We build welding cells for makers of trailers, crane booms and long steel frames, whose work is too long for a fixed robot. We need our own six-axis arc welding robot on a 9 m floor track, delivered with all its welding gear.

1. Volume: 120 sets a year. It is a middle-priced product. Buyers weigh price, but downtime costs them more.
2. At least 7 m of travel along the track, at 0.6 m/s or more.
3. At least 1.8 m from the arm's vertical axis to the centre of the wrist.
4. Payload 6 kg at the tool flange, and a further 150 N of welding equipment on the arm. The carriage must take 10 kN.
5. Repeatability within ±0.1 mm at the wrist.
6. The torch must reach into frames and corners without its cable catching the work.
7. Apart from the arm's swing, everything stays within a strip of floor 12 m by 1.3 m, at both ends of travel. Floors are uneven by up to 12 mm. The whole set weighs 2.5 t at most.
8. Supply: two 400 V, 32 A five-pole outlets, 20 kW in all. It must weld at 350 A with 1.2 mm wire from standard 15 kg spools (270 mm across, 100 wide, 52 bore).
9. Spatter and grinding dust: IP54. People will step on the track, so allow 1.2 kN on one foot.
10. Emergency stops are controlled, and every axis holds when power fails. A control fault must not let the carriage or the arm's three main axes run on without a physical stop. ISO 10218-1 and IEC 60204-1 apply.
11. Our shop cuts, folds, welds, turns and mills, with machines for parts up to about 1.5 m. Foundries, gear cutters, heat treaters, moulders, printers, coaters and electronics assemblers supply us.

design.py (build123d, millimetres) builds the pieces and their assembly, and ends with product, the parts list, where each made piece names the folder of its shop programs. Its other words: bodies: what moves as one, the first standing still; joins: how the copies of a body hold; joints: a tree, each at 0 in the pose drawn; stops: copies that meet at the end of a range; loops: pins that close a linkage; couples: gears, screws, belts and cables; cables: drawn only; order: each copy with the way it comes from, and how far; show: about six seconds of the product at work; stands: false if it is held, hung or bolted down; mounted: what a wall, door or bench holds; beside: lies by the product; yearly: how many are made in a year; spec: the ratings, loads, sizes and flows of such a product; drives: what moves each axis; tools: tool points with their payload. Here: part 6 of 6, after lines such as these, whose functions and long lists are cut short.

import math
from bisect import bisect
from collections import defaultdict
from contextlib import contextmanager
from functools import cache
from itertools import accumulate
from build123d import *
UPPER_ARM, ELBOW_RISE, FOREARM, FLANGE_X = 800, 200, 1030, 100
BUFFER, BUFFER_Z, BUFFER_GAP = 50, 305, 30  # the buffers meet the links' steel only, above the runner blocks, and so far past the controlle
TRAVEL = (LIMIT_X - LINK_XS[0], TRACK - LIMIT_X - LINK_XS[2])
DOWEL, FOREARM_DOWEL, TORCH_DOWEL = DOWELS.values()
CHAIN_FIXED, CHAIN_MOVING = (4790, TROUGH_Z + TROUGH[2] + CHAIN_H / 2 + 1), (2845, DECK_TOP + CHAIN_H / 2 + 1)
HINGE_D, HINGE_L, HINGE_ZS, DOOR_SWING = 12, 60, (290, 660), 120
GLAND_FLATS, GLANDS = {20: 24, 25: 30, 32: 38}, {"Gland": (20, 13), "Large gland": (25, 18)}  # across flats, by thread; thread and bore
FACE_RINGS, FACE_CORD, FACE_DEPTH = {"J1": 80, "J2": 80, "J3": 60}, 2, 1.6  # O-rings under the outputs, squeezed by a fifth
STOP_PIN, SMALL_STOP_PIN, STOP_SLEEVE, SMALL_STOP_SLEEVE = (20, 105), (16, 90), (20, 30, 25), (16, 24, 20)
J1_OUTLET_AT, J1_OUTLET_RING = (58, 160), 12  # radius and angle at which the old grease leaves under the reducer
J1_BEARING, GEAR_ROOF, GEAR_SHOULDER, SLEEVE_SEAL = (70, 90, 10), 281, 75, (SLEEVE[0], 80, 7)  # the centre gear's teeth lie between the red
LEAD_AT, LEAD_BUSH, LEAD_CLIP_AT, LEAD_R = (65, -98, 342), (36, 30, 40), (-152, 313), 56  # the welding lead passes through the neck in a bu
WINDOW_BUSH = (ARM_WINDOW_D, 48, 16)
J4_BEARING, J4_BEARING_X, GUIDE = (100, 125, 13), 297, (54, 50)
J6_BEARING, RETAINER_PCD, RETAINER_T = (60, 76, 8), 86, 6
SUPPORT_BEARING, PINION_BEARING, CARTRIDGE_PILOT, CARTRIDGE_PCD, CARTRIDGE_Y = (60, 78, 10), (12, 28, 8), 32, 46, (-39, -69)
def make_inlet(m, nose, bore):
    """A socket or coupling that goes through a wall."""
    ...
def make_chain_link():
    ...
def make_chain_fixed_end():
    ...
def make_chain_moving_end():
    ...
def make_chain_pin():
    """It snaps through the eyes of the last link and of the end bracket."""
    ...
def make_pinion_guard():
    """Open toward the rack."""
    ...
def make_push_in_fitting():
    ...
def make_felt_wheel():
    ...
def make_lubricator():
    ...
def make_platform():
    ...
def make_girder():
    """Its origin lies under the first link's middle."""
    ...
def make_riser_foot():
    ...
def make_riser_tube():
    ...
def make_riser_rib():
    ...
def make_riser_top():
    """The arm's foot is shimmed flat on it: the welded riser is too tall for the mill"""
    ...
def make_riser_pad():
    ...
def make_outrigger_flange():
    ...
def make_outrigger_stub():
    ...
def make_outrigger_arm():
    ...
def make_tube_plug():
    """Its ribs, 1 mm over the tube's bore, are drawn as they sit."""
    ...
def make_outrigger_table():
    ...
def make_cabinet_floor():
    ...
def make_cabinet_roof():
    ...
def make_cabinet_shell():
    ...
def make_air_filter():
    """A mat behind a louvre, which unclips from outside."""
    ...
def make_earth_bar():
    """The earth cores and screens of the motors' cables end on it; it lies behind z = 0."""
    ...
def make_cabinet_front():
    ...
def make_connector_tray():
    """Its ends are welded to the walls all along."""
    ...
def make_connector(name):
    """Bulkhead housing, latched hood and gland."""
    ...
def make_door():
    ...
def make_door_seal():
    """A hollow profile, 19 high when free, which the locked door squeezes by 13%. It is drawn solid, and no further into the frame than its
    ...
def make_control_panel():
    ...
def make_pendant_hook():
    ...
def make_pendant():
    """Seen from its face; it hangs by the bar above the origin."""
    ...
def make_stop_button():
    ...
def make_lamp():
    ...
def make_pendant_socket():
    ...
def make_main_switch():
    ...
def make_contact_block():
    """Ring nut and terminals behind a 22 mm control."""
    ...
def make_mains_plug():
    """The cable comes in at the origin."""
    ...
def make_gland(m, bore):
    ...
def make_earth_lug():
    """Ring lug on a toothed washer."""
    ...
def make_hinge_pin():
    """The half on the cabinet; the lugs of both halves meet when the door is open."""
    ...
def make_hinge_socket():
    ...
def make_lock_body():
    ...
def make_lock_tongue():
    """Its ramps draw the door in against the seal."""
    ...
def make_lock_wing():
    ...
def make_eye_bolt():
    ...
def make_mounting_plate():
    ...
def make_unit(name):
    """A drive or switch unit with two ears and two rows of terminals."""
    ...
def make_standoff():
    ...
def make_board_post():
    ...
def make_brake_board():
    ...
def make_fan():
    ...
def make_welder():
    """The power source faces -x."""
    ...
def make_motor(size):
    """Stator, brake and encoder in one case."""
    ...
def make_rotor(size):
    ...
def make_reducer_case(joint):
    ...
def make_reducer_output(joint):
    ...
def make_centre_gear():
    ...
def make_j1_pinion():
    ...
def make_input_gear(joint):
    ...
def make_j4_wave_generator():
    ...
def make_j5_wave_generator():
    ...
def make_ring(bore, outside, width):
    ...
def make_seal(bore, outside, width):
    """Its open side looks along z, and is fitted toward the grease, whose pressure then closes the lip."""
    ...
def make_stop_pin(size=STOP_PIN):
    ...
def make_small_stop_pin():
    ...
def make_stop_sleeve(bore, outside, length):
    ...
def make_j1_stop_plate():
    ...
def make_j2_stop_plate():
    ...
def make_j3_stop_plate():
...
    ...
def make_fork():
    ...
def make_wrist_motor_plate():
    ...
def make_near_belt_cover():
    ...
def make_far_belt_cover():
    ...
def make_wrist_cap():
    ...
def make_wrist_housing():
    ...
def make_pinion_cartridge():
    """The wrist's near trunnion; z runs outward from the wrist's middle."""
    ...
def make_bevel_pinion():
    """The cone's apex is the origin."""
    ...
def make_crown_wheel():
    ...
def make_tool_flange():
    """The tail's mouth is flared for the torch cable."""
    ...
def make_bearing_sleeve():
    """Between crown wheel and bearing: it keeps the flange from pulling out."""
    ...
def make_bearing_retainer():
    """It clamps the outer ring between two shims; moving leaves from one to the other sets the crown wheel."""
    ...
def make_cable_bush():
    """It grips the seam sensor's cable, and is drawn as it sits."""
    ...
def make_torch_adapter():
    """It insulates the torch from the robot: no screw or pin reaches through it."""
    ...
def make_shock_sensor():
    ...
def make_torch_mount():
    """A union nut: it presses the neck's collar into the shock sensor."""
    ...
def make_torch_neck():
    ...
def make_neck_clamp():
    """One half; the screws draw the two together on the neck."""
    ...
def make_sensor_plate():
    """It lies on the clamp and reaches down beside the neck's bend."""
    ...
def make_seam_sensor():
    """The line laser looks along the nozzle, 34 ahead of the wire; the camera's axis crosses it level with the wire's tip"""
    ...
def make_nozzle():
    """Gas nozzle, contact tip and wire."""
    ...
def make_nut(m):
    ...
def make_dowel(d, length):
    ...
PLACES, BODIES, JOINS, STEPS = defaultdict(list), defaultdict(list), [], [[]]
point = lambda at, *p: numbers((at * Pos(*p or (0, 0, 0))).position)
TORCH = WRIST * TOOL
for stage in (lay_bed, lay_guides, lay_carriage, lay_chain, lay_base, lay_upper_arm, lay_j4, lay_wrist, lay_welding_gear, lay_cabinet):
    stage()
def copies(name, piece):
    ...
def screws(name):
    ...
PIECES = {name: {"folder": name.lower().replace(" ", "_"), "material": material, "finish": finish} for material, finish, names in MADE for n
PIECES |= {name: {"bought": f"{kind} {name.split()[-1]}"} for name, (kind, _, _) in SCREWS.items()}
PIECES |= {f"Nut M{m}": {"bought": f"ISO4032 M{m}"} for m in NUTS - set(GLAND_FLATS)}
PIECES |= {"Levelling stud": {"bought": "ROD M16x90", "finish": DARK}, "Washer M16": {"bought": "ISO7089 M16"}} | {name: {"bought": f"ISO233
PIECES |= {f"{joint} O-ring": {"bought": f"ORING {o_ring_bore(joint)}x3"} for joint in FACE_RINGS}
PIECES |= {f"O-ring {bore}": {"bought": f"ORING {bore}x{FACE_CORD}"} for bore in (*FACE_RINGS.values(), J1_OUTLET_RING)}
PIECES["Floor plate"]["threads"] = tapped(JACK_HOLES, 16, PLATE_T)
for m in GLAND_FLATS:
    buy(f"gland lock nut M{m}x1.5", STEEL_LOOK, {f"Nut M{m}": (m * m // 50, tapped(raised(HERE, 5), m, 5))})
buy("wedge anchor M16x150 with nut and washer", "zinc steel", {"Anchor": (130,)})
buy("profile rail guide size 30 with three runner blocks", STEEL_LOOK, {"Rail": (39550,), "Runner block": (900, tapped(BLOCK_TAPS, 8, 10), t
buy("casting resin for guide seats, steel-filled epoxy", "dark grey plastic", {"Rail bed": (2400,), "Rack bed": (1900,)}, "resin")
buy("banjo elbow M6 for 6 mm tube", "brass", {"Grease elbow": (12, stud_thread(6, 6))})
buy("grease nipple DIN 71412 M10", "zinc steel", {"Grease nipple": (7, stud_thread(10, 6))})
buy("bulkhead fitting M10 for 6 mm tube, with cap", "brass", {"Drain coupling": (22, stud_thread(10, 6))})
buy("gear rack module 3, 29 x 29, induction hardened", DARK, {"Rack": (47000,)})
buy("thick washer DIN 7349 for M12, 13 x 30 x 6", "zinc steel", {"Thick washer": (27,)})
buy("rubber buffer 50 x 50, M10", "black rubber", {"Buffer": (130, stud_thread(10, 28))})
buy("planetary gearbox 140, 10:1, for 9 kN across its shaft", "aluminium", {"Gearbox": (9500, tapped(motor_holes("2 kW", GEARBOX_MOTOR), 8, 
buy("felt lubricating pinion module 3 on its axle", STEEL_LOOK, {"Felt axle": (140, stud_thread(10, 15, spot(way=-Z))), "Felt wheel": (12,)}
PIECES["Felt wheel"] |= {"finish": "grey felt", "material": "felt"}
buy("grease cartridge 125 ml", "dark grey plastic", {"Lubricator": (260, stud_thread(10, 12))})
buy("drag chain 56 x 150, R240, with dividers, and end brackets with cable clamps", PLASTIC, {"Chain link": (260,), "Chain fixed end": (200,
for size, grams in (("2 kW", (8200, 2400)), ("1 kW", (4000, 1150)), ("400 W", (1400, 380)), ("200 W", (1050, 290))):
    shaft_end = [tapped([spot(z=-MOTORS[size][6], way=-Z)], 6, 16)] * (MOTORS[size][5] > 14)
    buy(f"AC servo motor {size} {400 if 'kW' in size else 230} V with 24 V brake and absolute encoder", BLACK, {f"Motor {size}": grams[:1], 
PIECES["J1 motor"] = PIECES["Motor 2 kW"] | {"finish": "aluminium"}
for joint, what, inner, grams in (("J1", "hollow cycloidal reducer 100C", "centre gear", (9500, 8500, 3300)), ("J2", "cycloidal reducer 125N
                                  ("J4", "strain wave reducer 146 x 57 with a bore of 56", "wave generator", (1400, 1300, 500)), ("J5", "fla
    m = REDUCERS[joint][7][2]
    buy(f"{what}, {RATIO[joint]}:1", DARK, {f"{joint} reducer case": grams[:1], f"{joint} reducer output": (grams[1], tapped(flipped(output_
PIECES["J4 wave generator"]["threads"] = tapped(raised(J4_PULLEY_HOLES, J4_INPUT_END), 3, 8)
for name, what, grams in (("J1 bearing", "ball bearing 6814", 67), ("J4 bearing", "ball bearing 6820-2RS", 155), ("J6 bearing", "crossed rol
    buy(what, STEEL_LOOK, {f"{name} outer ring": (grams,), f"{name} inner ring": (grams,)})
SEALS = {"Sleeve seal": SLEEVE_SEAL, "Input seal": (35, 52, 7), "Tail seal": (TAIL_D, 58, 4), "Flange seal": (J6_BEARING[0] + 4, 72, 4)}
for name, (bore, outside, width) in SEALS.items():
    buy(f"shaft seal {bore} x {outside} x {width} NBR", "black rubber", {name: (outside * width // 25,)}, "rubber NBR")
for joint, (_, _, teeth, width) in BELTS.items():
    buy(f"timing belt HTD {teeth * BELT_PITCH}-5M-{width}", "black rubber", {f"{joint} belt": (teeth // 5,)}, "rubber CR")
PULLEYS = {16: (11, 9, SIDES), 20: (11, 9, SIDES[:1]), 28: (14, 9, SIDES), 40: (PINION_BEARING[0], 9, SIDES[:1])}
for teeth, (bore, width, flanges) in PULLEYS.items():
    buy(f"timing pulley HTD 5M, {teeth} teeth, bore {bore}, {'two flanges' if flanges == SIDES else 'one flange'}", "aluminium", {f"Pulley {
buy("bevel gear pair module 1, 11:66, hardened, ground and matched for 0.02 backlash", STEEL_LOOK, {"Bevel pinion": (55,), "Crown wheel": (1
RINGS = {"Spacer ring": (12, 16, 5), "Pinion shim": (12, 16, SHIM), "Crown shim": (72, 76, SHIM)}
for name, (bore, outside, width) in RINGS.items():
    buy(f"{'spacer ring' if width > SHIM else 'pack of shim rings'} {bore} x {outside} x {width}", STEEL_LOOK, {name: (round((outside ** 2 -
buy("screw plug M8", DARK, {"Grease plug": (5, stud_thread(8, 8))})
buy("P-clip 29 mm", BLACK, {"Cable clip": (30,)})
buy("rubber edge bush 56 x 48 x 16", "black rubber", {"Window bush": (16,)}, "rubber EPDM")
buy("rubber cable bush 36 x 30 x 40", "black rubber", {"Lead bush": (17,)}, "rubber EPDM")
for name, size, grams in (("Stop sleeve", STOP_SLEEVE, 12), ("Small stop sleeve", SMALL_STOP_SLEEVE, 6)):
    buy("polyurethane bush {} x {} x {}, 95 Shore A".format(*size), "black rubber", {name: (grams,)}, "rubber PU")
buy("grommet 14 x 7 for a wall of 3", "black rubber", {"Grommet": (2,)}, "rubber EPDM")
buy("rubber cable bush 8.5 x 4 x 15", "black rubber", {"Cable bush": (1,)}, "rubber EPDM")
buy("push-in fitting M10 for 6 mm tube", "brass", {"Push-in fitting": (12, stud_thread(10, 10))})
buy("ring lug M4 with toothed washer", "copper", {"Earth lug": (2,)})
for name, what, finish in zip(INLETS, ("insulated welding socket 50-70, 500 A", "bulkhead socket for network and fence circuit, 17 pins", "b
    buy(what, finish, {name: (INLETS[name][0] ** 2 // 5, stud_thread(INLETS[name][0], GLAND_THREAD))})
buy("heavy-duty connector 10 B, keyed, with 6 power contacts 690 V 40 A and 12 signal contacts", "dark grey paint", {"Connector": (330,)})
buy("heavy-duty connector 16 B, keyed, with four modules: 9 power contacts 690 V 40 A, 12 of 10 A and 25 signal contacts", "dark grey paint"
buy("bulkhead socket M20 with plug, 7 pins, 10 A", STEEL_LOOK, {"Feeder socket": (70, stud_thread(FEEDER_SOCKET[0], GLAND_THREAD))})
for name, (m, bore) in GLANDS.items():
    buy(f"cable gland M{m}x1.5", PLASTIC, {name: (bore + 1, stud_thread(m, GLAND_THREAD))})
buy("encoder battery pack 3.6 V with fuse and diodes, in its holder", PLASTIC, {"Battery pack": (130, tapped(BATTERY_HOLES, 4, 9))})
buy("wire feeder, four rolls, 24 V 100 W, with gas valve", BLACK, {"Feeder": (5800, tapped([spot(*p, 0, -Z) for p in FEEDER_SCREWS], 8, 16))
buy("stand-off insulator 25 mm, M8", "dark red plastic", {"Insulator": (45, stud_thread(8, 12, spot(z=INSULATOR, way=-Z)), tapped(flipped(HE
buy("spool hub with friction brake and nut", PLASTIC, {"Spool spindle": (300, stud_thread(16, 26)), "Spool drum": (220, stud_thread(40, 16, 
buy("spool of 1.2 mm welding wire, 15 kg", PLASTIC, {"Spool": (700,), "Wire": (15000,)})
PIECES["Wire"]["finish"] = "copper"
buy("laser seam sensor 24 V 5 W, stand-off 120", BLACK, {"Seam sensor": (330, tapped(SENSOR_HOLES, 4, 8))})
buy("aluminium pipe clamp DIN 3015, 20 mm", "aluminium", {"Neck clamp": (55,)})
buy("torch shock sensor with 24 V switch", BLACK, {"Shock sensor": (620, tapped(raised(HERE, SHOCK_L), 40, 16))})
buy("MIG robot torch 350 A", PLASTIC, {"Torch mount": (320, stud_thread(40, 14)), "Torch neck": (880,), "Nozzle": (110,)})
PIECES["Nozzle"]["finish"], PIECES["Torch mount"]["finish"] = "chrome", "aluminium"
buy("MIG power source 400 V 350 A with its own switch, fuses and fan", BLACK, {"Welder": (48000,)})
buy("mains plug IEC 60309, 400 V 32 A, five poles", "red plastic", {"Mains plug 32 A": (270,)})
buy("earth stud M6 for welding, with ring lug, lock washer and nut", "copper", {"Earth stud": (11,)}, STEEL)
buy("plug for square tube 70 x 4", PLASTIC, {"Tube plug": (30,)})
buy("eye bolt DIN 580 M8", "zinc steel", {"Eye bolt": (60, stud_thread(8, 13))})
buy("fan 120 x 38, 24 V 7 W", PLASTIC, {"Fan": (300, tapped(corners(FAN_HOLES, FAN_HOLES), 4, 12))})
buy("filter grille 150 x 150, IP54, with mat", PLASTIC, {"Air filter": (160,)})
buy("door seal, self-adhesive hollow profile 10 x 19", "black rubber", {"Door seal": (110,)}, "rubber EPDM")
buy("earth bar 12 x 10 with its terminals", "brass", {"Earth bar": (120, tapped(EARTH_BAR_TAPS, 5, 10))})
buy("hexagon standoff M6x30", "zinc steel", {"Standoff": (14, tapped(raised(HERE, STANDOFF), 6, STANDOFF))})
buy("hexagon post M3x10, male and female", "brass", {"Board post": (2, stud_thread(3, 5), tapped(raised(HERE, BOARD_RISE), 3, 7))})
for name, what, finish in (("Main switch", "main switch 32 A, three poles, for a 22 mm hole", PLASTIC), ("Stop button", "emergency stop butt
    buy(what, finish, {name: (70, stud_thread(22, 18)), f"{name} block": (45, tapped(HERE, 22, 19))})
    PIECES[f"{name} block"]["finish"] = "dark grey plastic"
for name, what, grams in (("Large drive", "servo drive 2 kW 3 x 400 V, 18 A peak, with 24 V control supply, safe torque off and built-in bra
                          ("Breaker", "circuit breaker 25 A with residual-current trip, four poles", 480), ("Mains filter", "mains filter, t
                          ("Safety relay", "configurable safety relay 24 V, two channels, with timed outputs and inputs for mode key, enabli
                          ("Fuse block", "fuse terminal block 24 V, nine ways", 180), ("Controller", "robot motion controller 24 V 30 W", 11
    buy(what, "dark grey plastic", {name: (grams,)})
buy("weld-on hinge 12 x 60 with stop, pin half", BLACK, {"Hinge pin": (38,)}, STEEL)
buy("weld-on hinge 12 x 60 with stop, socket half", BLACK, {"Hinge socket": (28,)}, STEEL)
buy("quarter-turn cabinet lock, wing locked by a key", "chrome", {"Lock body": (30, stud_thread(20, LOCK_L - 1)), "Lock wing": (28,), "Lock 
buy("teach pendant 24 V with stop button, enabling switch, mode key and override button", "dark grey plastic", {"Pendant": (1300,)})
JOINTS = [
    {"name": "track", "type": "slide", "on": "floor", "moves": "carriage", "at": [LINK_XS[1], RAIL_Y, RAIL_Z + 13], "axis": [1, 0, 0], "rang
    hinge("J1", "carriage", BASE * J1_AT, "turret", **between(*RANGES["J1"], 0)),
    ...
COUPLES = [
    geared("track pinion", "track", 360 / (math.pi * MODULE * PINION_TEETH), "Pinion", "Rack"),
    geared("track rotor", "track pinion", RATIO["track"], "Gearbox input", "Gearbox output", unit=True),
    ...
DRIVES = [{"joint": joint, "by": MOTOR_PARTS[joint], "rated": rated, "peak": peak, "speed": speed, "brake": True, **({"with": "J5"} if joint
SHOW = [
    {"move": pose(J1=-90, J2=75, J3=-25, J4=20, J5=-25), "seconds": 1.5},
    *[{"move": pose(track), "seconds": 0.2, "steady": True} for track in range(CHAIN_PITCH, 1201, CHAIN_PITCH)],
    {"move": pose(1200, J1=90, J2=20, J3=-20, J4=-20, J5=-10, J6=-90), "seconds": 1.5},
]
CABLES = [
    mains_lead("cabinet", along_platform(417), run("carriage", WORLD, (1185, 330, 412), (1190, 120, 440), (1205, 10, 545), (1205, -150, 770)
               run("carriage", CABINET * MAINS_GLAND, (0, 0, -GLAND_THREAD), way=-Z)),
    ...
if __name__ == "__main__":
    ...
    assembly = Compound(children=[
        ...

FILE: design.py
        *copies("Felt wheel", make_felt_wheel()),  # Felt wheel
        *copies("Pinion guard", make_pinion_guard()),  # Pinion guard
        *copies("Grommet", make_grommet()),  # Grommet
        *copies("Push-in fitting", make_push_in_fitting()),  # Push-in fitting
        *copies("Motor 2 kW", make_motor("2 kW")),  # Motor 2 kW
        *copies("Rotor 2 kW", make_rotor("2 kW")),  # Rotor 2 kW
        *copies("Platform", make_platform()),  # Platform
        *copies("Girder", make_girder()),  # Girder
        *copies("Lubricator", make_lubricator()),  # Lubricator
        *copies("Riser foot", make_riser_foot()),  # Riser foot
        *copies("Riser tube", make_riser_tube()),  # Riser tube
        *copies("Riser top", make_riser_top()),  # Riser top
        *copies("Riser rib", make_riser_rib()),  # Riser rib
        *copies("Riser pad", make_riser_pad()),  # Riser pad
        *copies("Dowel", make_dowel(*DOWEL)),  # Dowel
        *copies("Outrigger flange", make_outrigger_flange()),  # Outrigger flange
        *copies("Outrigger stub", make_outrigger_stub()),  # Outrigger stub
        *copies("Outrigger arm", make_outrigger_arm()),  # Outrigger arm
        *copies("Outrigger table", make_outrigger_table()),  # Outrigger table
        *copies("Tube plug", make_tube_plug()),  # Tube plug
        *copies("Chain link", make_chain_link()),  # Chain link
        *copies("Chain pin", make_chain_pin()),  # Chain pin
        *copies("Chain fixed end", make_chain_fixed_end()),  # Chain fixed end
        *copies("Chain moving end", make_chain_moving_end()),  # Chain moving end
        *copies("Nut M6", make_nut(6)),  # Nut M6
        *copies("Turret", make_turret()),  # Turret
        *copies("Sleeve seal", make_seal(*SEALS["Sleeve seal"])),  # Sleeve seal
        *copies("J1 centre gear", make_centre_gear()),  # J1 centre gear
        *copies("J1 reducer case", make_reducer_case("J1")),  # J1 reducer case
        *copies("J1 reducer output", make_reducer_output("J1")),  # J1 reducer output
        *copies("J1 O-ring", make_o_ring(o_ring_bore("J1"), 3)),  # J1 O-ring
        *copies("J1 bearing outer ring", make_bearing_ring(*J1_BEARING, True)),  # J1 bearing outer ring
        *copies("J1 bearing inner ring", make_bearing_ring(*J1_BEARING, False)),  # J1 bearing inner ring
        *copies("J1 stop plate", make_j1_stop_plate()),  # J1 stop plate
        *copies("Stop pin", make_stop_pin()),  # Stop pin
        *copies("Stop sleeve", make_stop_sleeve(*STOP_SLEEVE)),  # Stop sleeve
        *copies("Lead bush", make_edge_bush(*LEAD_BUSH)),  # Lead bush
        *copies("O-ring 80", make_o_ring(80, FACE_CORD)),  # O-ring 80
        *copies("Base", make_base()),  # Base
        *copies("O-ring 60", make_o_ring(60, FACE_CORD)),  # O-ring 60
        *copies("O-ring 12", make_o_ring(J1_OUTLET_RING, FACE_CORD)),  # O-ring 12
        *copies("Cable sleeve", make_cable_sleeve()),  # Cable sleeve
        *copies("Connector plate", make_connector_plate()),  # Connector plate
        *copies("Connector", make_connector("Connector")),  # Connector
        *copies("Arm connector", make_connector("Arm connector")),  # Arm connector
        *copies("Feeder socket", make_inlet(*FEEDER_SOCKET)),  # Feeder socket
        *copies("Gland", make_gland(*GLANDS["Gland"])),  # Gland
        *copies("Large gland", make_gland(*GLANDS["Large gland"])),  # Large gland
        *copies("Drain coupling", make_drain_coupling()),  # Drain coupling
        *copies("Battery pack", make_battery_pack()),  # Battery pack
        *copies("J1 motor", make_motor("2 kW")),  # J1 motor
        *copies("J1 pinion", make_j1_pinion()),  # J1 pinion
        *copies("J2 reducer case", make_reducer_case("J2")),  # J2 reducer case
        *copies("J2 reducer output", make_reducer_output("J2")),  # J2 reducer output
        *copies("J2 O-ring", make_o_ring(o_ring_bore("J2"), 3)),  # J2 O-ring
        *copies("J2 stop plate", make_j2_stop_plate()),  # J2 stop plate
        *copies("Input seal", make_seal(*SEALS["Input seal"])),  # Input seal
        *copies("J2 input gear", make_input_gear("J2")),  # J2 input gear
        *copies("Grease plug", make_grease_plug()),  # Grease plug
        *copies("Cable clip", make_cable_clip()),  # Cable clip
        *copies("Earth lug", make_earth_lug()),  # Earth lug
        *copies("Upper arm", make_upper_arm()),  # Upper arm
        *copies("Window bush", make_edge_bush(*WINDOW_BUSH)),  # Window bush
        *copies("Elbow", make_elbow()),  # Elbow
        *copies("J3 reducer case", make_reducer_case("J3")),  # J3 reducer case
        *copies("J3 reducer output", make_reducer_output("J3")),  # J3 reducer output
        *copies("J3 O-ring", make_o_ring(o_ring_bore("J3"), 3)),  # J3 O-ring
        *copies("J3 stop plate", make_j3_stop_plate()),  # J3 stop plate
        *copies("Small stop pin", make_small_stop_pin()),  # Small stop pin
        *copies("Small stop sleeve", make_stop_sleeve(*SMALL_STOP_SLEEVE)),  # Small stop sleeve
        *copies("J2 clamp ring", make_j2_clamp_ring()),  # J2 clamp ring
        *copies("Shoulder cap", make_shoulder_cap()),  # Shoulder cap
        *copies("J3 clamp ring", make_j3_clamp_ring()),  # J3 clamp ring
        *copies("Elbow cap", make_elbow_cap()),  # Elbow cap
        *copies("Motor 1 kW", make_motor("1 kW")),  # Motor 1 kW
        *copies("Rotor 1 kW", make_rotor("1 kW")),  # Rotor 1 kW
        *copies("J3 input gear", make_input_gear("J3")),  # J3 input gear
        *copies("J4 reducer case", make_reducer_case("J4")),  # J4 reducer case
        *copies("J4 reducer output", make_reducer_output("J4")),  # J4 reducer output
        *copies("J4 wave generator", make_j4_wave_generator()),  # J4 wave generator
        *copies("J4 hub", make_j4_hub()),  # J4 hub
        *copies("Forearm dowel", make_dowel(*FOREARM_DOWEL)),  # Forearm dowel
        *copies("J4 bearing outer ring", make_bearing_ring(*J4_BEARING, True)),  # J4 bearing outer ring
        *copies("J4 bearing inner ring", make_bearing_ring(*J4_BEARING, False)),  # J4 bearing inner ring
        *copies("J4 pulley", make_j4_pulley()),  # J4 pulley
        *copies("J4 motor plate", make_j4_motor_plate()),  # J4 motor plate
        *copies("Motor 400 W", make_motor("400 W")),  # Motor 400 W
        *copies("Rotor 400 W", make_rotor("400 W")),  # Rotor 400 W
        *copies("Pulley 28", make_pulley(28, *PULLEYS[28])),  # Pulley 28
        *copies("Motor hood", make_motor_hood()),  # Motor hood
        *copies("J4 belt", make_belt("J4")),  # J4 belt
        *copies("Rear cover", make_rear_cover()),  # Rear cover
        *copies("Cable guide", make_cable_guide()),  # Cable guide
        *copies("Forearm tube", make_forearm_tube()),  # Forearm tube
        *copies("Fork", make_fork()),  # Fork
        *copies("Wrist housing", make_wrist_housing()),  # Wrist housing
        *copies("Tail seal", make_seal(*SEALS["Tail seal"])),  # Tail seal
        *copies("Tool flange", make_tool_flange()),  # Tool flange
        *copies("Bearing retainer", make_bearing_retainer()),  # Bearing retainer
        *copies("Flange seal", make_seal(*SEALS["Flange seal"])),  # Flange seal
        *copies("J6 bearing outer ring", make_bearing_ring(*J6_BEARING, True)),  # J6 bearing outer ring
        *copies("J6 bearing inner ring", make_bearing_ring(*J6_BEARING, False)),  # J6 bearing inner ring
        *copies("Bearing sleeve", make_bearing_sleeve()),  # Bearing sleeve
        *copies("Crown wheel", make_crown_wheel()),  # Crown wheel
        *copies("J5 reducer case", make_reducer_case("J5")),  # J5 reducer case
        *copies("J5 reducer output", make_reducer_output("J5")),  # J5 reducer output
        *copies("J5 wave generator", make_j5_wave_generator()),  # J5 wave generator
        *copies("Pinion cartridge", make_pinion_cartridge()),  # Pinion cartridge
        *copies("J5 bearing outer ring", make_bearing_ring(*SUPPORT_BEARING, True)),  # J5 bearing outer ring
        *copies("J5 bearing inner ring", make_bearing_ring(*SUPPORT_BEARING, False)),  # J5 bearing inner ring
        *copies("Pinion bearing outer ring", make_bearing_ring(*PINION_BEARING, True)),  # Pinion bearing outer ring
        *copies("Pinion bearing inner ring", make_bearing_ring(*PINION_BEARING, False)),  # Pinion bearing inner ring
        *copies("Bevel pinion", make_bevel_pinion()),  # Bevel pinion
        *copies("Spacer ring", make_ring(*RINGS["Spacer ring"])),  # Spacer ring
        *copies("Pinion shim", make_ring(*RINGS["Pinion shim"])),  # Pinion shim
        *copies("Crown shim", make_ring(*RINGS["Crown shim"])),  # Crown shim
        *copies("Pulley 40", make_pulley(40, *PULLEYS[40])),  # Pulley 40
        *copies("Wrist motor plate", make_wrist_motor_plate()),  # Wrist motor plate
        *copies("Motor 200 W", make_motor("200 W")),  # Motor 200 W
        *copies("Rotor 200 W", make_rotor("200 W")),  # Rotor 200 W
        *copies("Pulley 16", make_pulley(16, *PULLEYS[16])),  # Pulley 16
        *copies("J6 belt", make_belt("J6")),  # J6 belt
        *copies("Near belt cover", make_near_belt_cover()),  # Near belt cover
        *copies("Pulley 20", make_pulley(20, *PULLEYS[20])),  # Pulley 20
        *copies("J5 belt", make_belt("J5")),  # J5 belt
        *copies("Far belt cover", make_far_belt_cover()),  # Far belt cover
        *copies("Wrist cap", make_wrist_cap()),  # Wrist cap
        *copies("Torch adapter", make_torch_adapter()),  # Torch adapter
        *copies("Torch dowel", make_dowel(*TORCH_DOWEL)),  # Torch dowel
        *copies("Cable bush", make_cable_bush()),  # Cable bush
        *copies("Sensor plate", make_sensor_plate()),  # Sensor plate
        *copies("Seam sensor", make_seam_sensor()),  # Seam sensor
        *copies("Shock sensor", make_shock_sensor()),  # Shock sensor
        *copies("Torch mount", make_torch_mount()),  # Torch mount
        *copies("Torch neck", make_torch_neck()),  # Torch neck
        *copies("Nozzle", make_nozzle()),  # Nozzle
        *copies("Neck clamp", make_neck_clamp()),  # Neck clamp
        *copies("Feeder plate", make_feeder_plate()),  # Feeder plate
        *copies("Feeder", make_feeder()),  # Feeder
        *copies("Insulator", make_insulator()),  # Insulator
        *copies("Spool bracket", make_spool_bracket()),  # Spool bracket
        *copies("Spool spindle", make_spool_spindle()),  # Spool spindle
        *copies("Spool drum", make_spool_drum()),  # Spool drum
        *copies("Spool", make_spool()),  # Spool
        *copies("Wire", make_wire()),  # Wire
        *copies("Spool nut", make_spool_nut()),  # Spool nut
        *copies("Cabinet floor", make_cabinet_floor()),  # Cabinet floor
        *copies("Cabinet front", make_cabinet_front()),  # Cabinet front
        *copies("Connector tray", make_connector_tray()),  # Connector tray
        *copies("Cabinet shell", make_cabinet_shell()),  # Cabinet shell
        *copies("Cabinet roof", make_cabinet_roof()),  # Cabinet roof
        *copies("Eye bolt", make_eye_bolt()),  # Eye bolt
        *copies("Nut M8", make_nut(8)),  # Nut M8
        *copies("Fan", make_fan()),  # Fan
        *copies("Air filter", make_air_filter()),  # Air filter
        *copies("Earth bar", make_earth_bar()),  # Earth bar
        *copies("Nut M5", make_nut(5)),  # Nut M5
        *copies("Main switch", make_main_switch()),  # Main switch
        *copies("Main switch block", make_contact_block()),  # Main switch block
        *copies("Mounting plate", make_mounting_plate()),  # Mounting plate
        *copies("Standoff", make_standoff()),  # Standoff
        *copies("Large drive", make_unit("Large drive")),  # Large drive
        *copies("Small drive", make_unit("Small drive")),  # Small drive
        *copies("Breaker", make_unit("Breaker")),  # Breaker
        *copies("Mains filter", make_unit("Mains filter")),  # Mains filter
        *copies("Contactor", make_unit("Contactor")),  # Contactor
        *copies("Safety relay", make_unit("Safety relay")),  # Safety relay
        *copies("Power supply", make_unit("Power supply")),  # Power supply
        *copies("Controller", make_unit("Controller")),  # Controller
        *copies("Fuse block", make_unit("Fuse block")),  # Fuse block
        *copies("Board post", make_board_post()),  # Board post
        *copies("Brake board", make_brake_board()),  # Brake board
        *copies("Door", make_door()),  # Door
        *copies("Door seal", make_door_seal()),  # Door seal
        *copies("Hinge socket", make_hinge_socket()),  # Hinge socket

        *copies("Hinge pin", make_hinge_pin()),  # Hinge pin
        *copies("Control panel", make_control_panel()),  # Control panel
        *copies("Pendant hook", make_pendant_hook()),  # Pendant hook
        *copies("Nut M4", make_nut(4)),  # Nut M4
        *copies("Stop button", make_stop_button()),  # Stop button
        *copies("Stop button block", make_contact_block()),  # Stop button block
        *copies("Lamp", make_lamp()),  # Lamp
        *copies("Lamp block", make_contact_block()),  # Lamp block
        *copies("Pendant socket", make_pendant_socket()),  # Pendant socket
        *copies("Pendant socket block", make_contact_block()),  # Pendant socket block
        *copies("Lock body", make_lock_body()),  # Lock body
        *copies("Lock wing", make_lock_wing()),  # Lock wing
        *copies("Lock tongue", make_lock_tongue()),  # Lock tongue
        *copies("Pendant", make_pendant()),  # Pendant
        *copies("Welder", make_welder()),  # Welder
        *copies("Mains plug 32 A", make_mains_plug()),  # Mains plug 32 A
        *screws("Hexagon bolt M8x12"),  # Hexagon bolt M8x12
        *screws("Hexagon bolt M10x40"),  # Hexagon bolt M10x40
        *screws("Set screw M4x5"),  # Set screw M4x5
        *screws("Set screw M4x6"),  # Set screw M4x6
        *screws("Set screw M4x8"),  # Set screw M4x8
        *screws("Set screw M4x10"),  # Set screw M4x10
        *screws("Set screw M6x8"),  # Set screw M6x8
        *screws("Cap screw M3x6"),  # Cap screw M3x6
        *screws("Cap screw M3x12"),  # Cap screw M3x12
        *screws("Cap screw M3x25"),  # Cap screw M3x25
        *screws("Cap screw M4x6"),  # Cap screw M4x6
        *screws("Cap screw M4x8"),  # Cap screw M4x8
        *screws("Cap screw M4x10"),  # Cap screw M4x10
        *screws("Cap screw M4x12"),  # Cap screw M4x12
        *screws("Cap screw M4x20"),  # Cap screw M4x20
        *screws("Cap screw M4x30"),  # Cap screw M4x30
        *screws("Cap screw M5x12"),  # Cap screw M5x12
        *screws("Cap screw M5x16"),  # Cap screw M5x16
        *screws("Cap screw M5x20"),  # Cap screw M5x20
        *screws("Cap screw M5x50"),  # Cap screw M5x50
        *screws("Cap screw M6x10"),  # Cap screw M6x10
        *screws("Cap screw M6x12"),  # Cap screw M6x12
        *screws("Cap screw M6x16"),  # Cap screw M6x16
        *screws("Cap screw M6x20"),  # Cap screw M6x20
        *screws("Cap screw M6x40"),  # Cap screw M6x40
        *screws("Cap screw M6x90"),  # Cap screw M6x90
        *screws("Cap screw M8x16"),  # Cap screw M8x16
        *screws("Cap screw M8x20"),  # Cap screw M8x20
        *screws("Cap screw M8x25"),  # Cap screw M8x25
        *screws("Cap screw M8x35"),  # Cap screw M8x35
        *screws("Cap screw M8x40"),  # Cap screw M8x40
        *screws("Cap screw M8x45"),  # Cap screw M8x45
        *screws("Cap screw M10x25"),  # Cap screw M10x25
        *screws("Cap screw M10x30"),  # Cap screw M10x30
        *screws("Cap screw M10x45"),  # Cap screw M10x45
        *screws("Cap screw M10x90"),  # Cap screw M10x90
        *screws("Cap screw M12x45"),  # Cap screw M12x45
        *screws("Cap screw M12x50"),  # Cap screw M12x50
        *screws("Cap screw M16x35"),  # Cap screw M16x35
        *screws("Cap screw M16x40"),  # Cap screw M16x40
        *screws("Cap screw M16x45"),  # Cap screw M16x45
        *screws("Button screw M4x8"),  # Button screw M4x8
        *screws("Button screw M4x12"),  # Button screw M4x12
        *screws("Button screw M5x8"),  # Button screw M5x8
        *screws("Button screw M5x10"),  # Button screw M5x10
        *screws("Button screw M6x12"),  # Button screw M6x12
        *screws("Button screw M8x16"),  # Button screw M8x16
        *screws("Tapping screw 2.9x19"),  # Tapping screw 2.9x19
    ])

product = {
    "name": "Rail-mounted arc welding robot",
    "yearly": 120,
    "pieces": PIECES,
    "bodies": dict(BODIES),
    "joins": JOINS,
    "joints": JOINTS,
    "stops": [
        {"joint": "track", "at": TRAVEL[0] - BUFFER_GAP, "between": ["Link-6", "Buffer-4"]},
        {"joint": "track", "at": TRAVEL[1] + BUFFER_GAP, "between": ["Link-2", "Buffer-2"]},
        {"joint": "door", "at": DOOR_SWING, "between": ["Hinge socket-1", "Hinge pin-1"]},
    ],
    "loops": [{"between": ["chain pins", "carriage"], "at": [CHAIN_MOVING[0], 0, CHAIN_MOVING[1]], "axis": [0, 1, 0]}],
    "couples": COUPLES,
    "drives": DRIVES,
    "tools": [{"on": "Tool flange-1", "at": point(TORCH, 0, 0, FLANGE_X), "payload_kg": 6}],
    "cables": CABLES,
    "order": STEPS[0],
    "show": SHOW,
    "beside": ["Mains plug 32 A-1", "Mains plug 32 A-2"],
    "stands": False,
    "mounted": [copy for copy in BODIES["floor"] if copy.startswith(("Floor plate", "Anchor"))],
    "spec": {
        "grams": 2350000,  # an estimate: arm, track, cabinet and power source
        "volts": 400,
        "watts": 20000,  # both leads: 7 kW for the cabinet, 13 kW for the power source
        "loads": [{"on": "Deck-1", "newtons": 10000}, {"on": "Feeder plate-1", "newtons": 150}, {"on": "Tool flange-1", "newtons": 60}],
    },
}
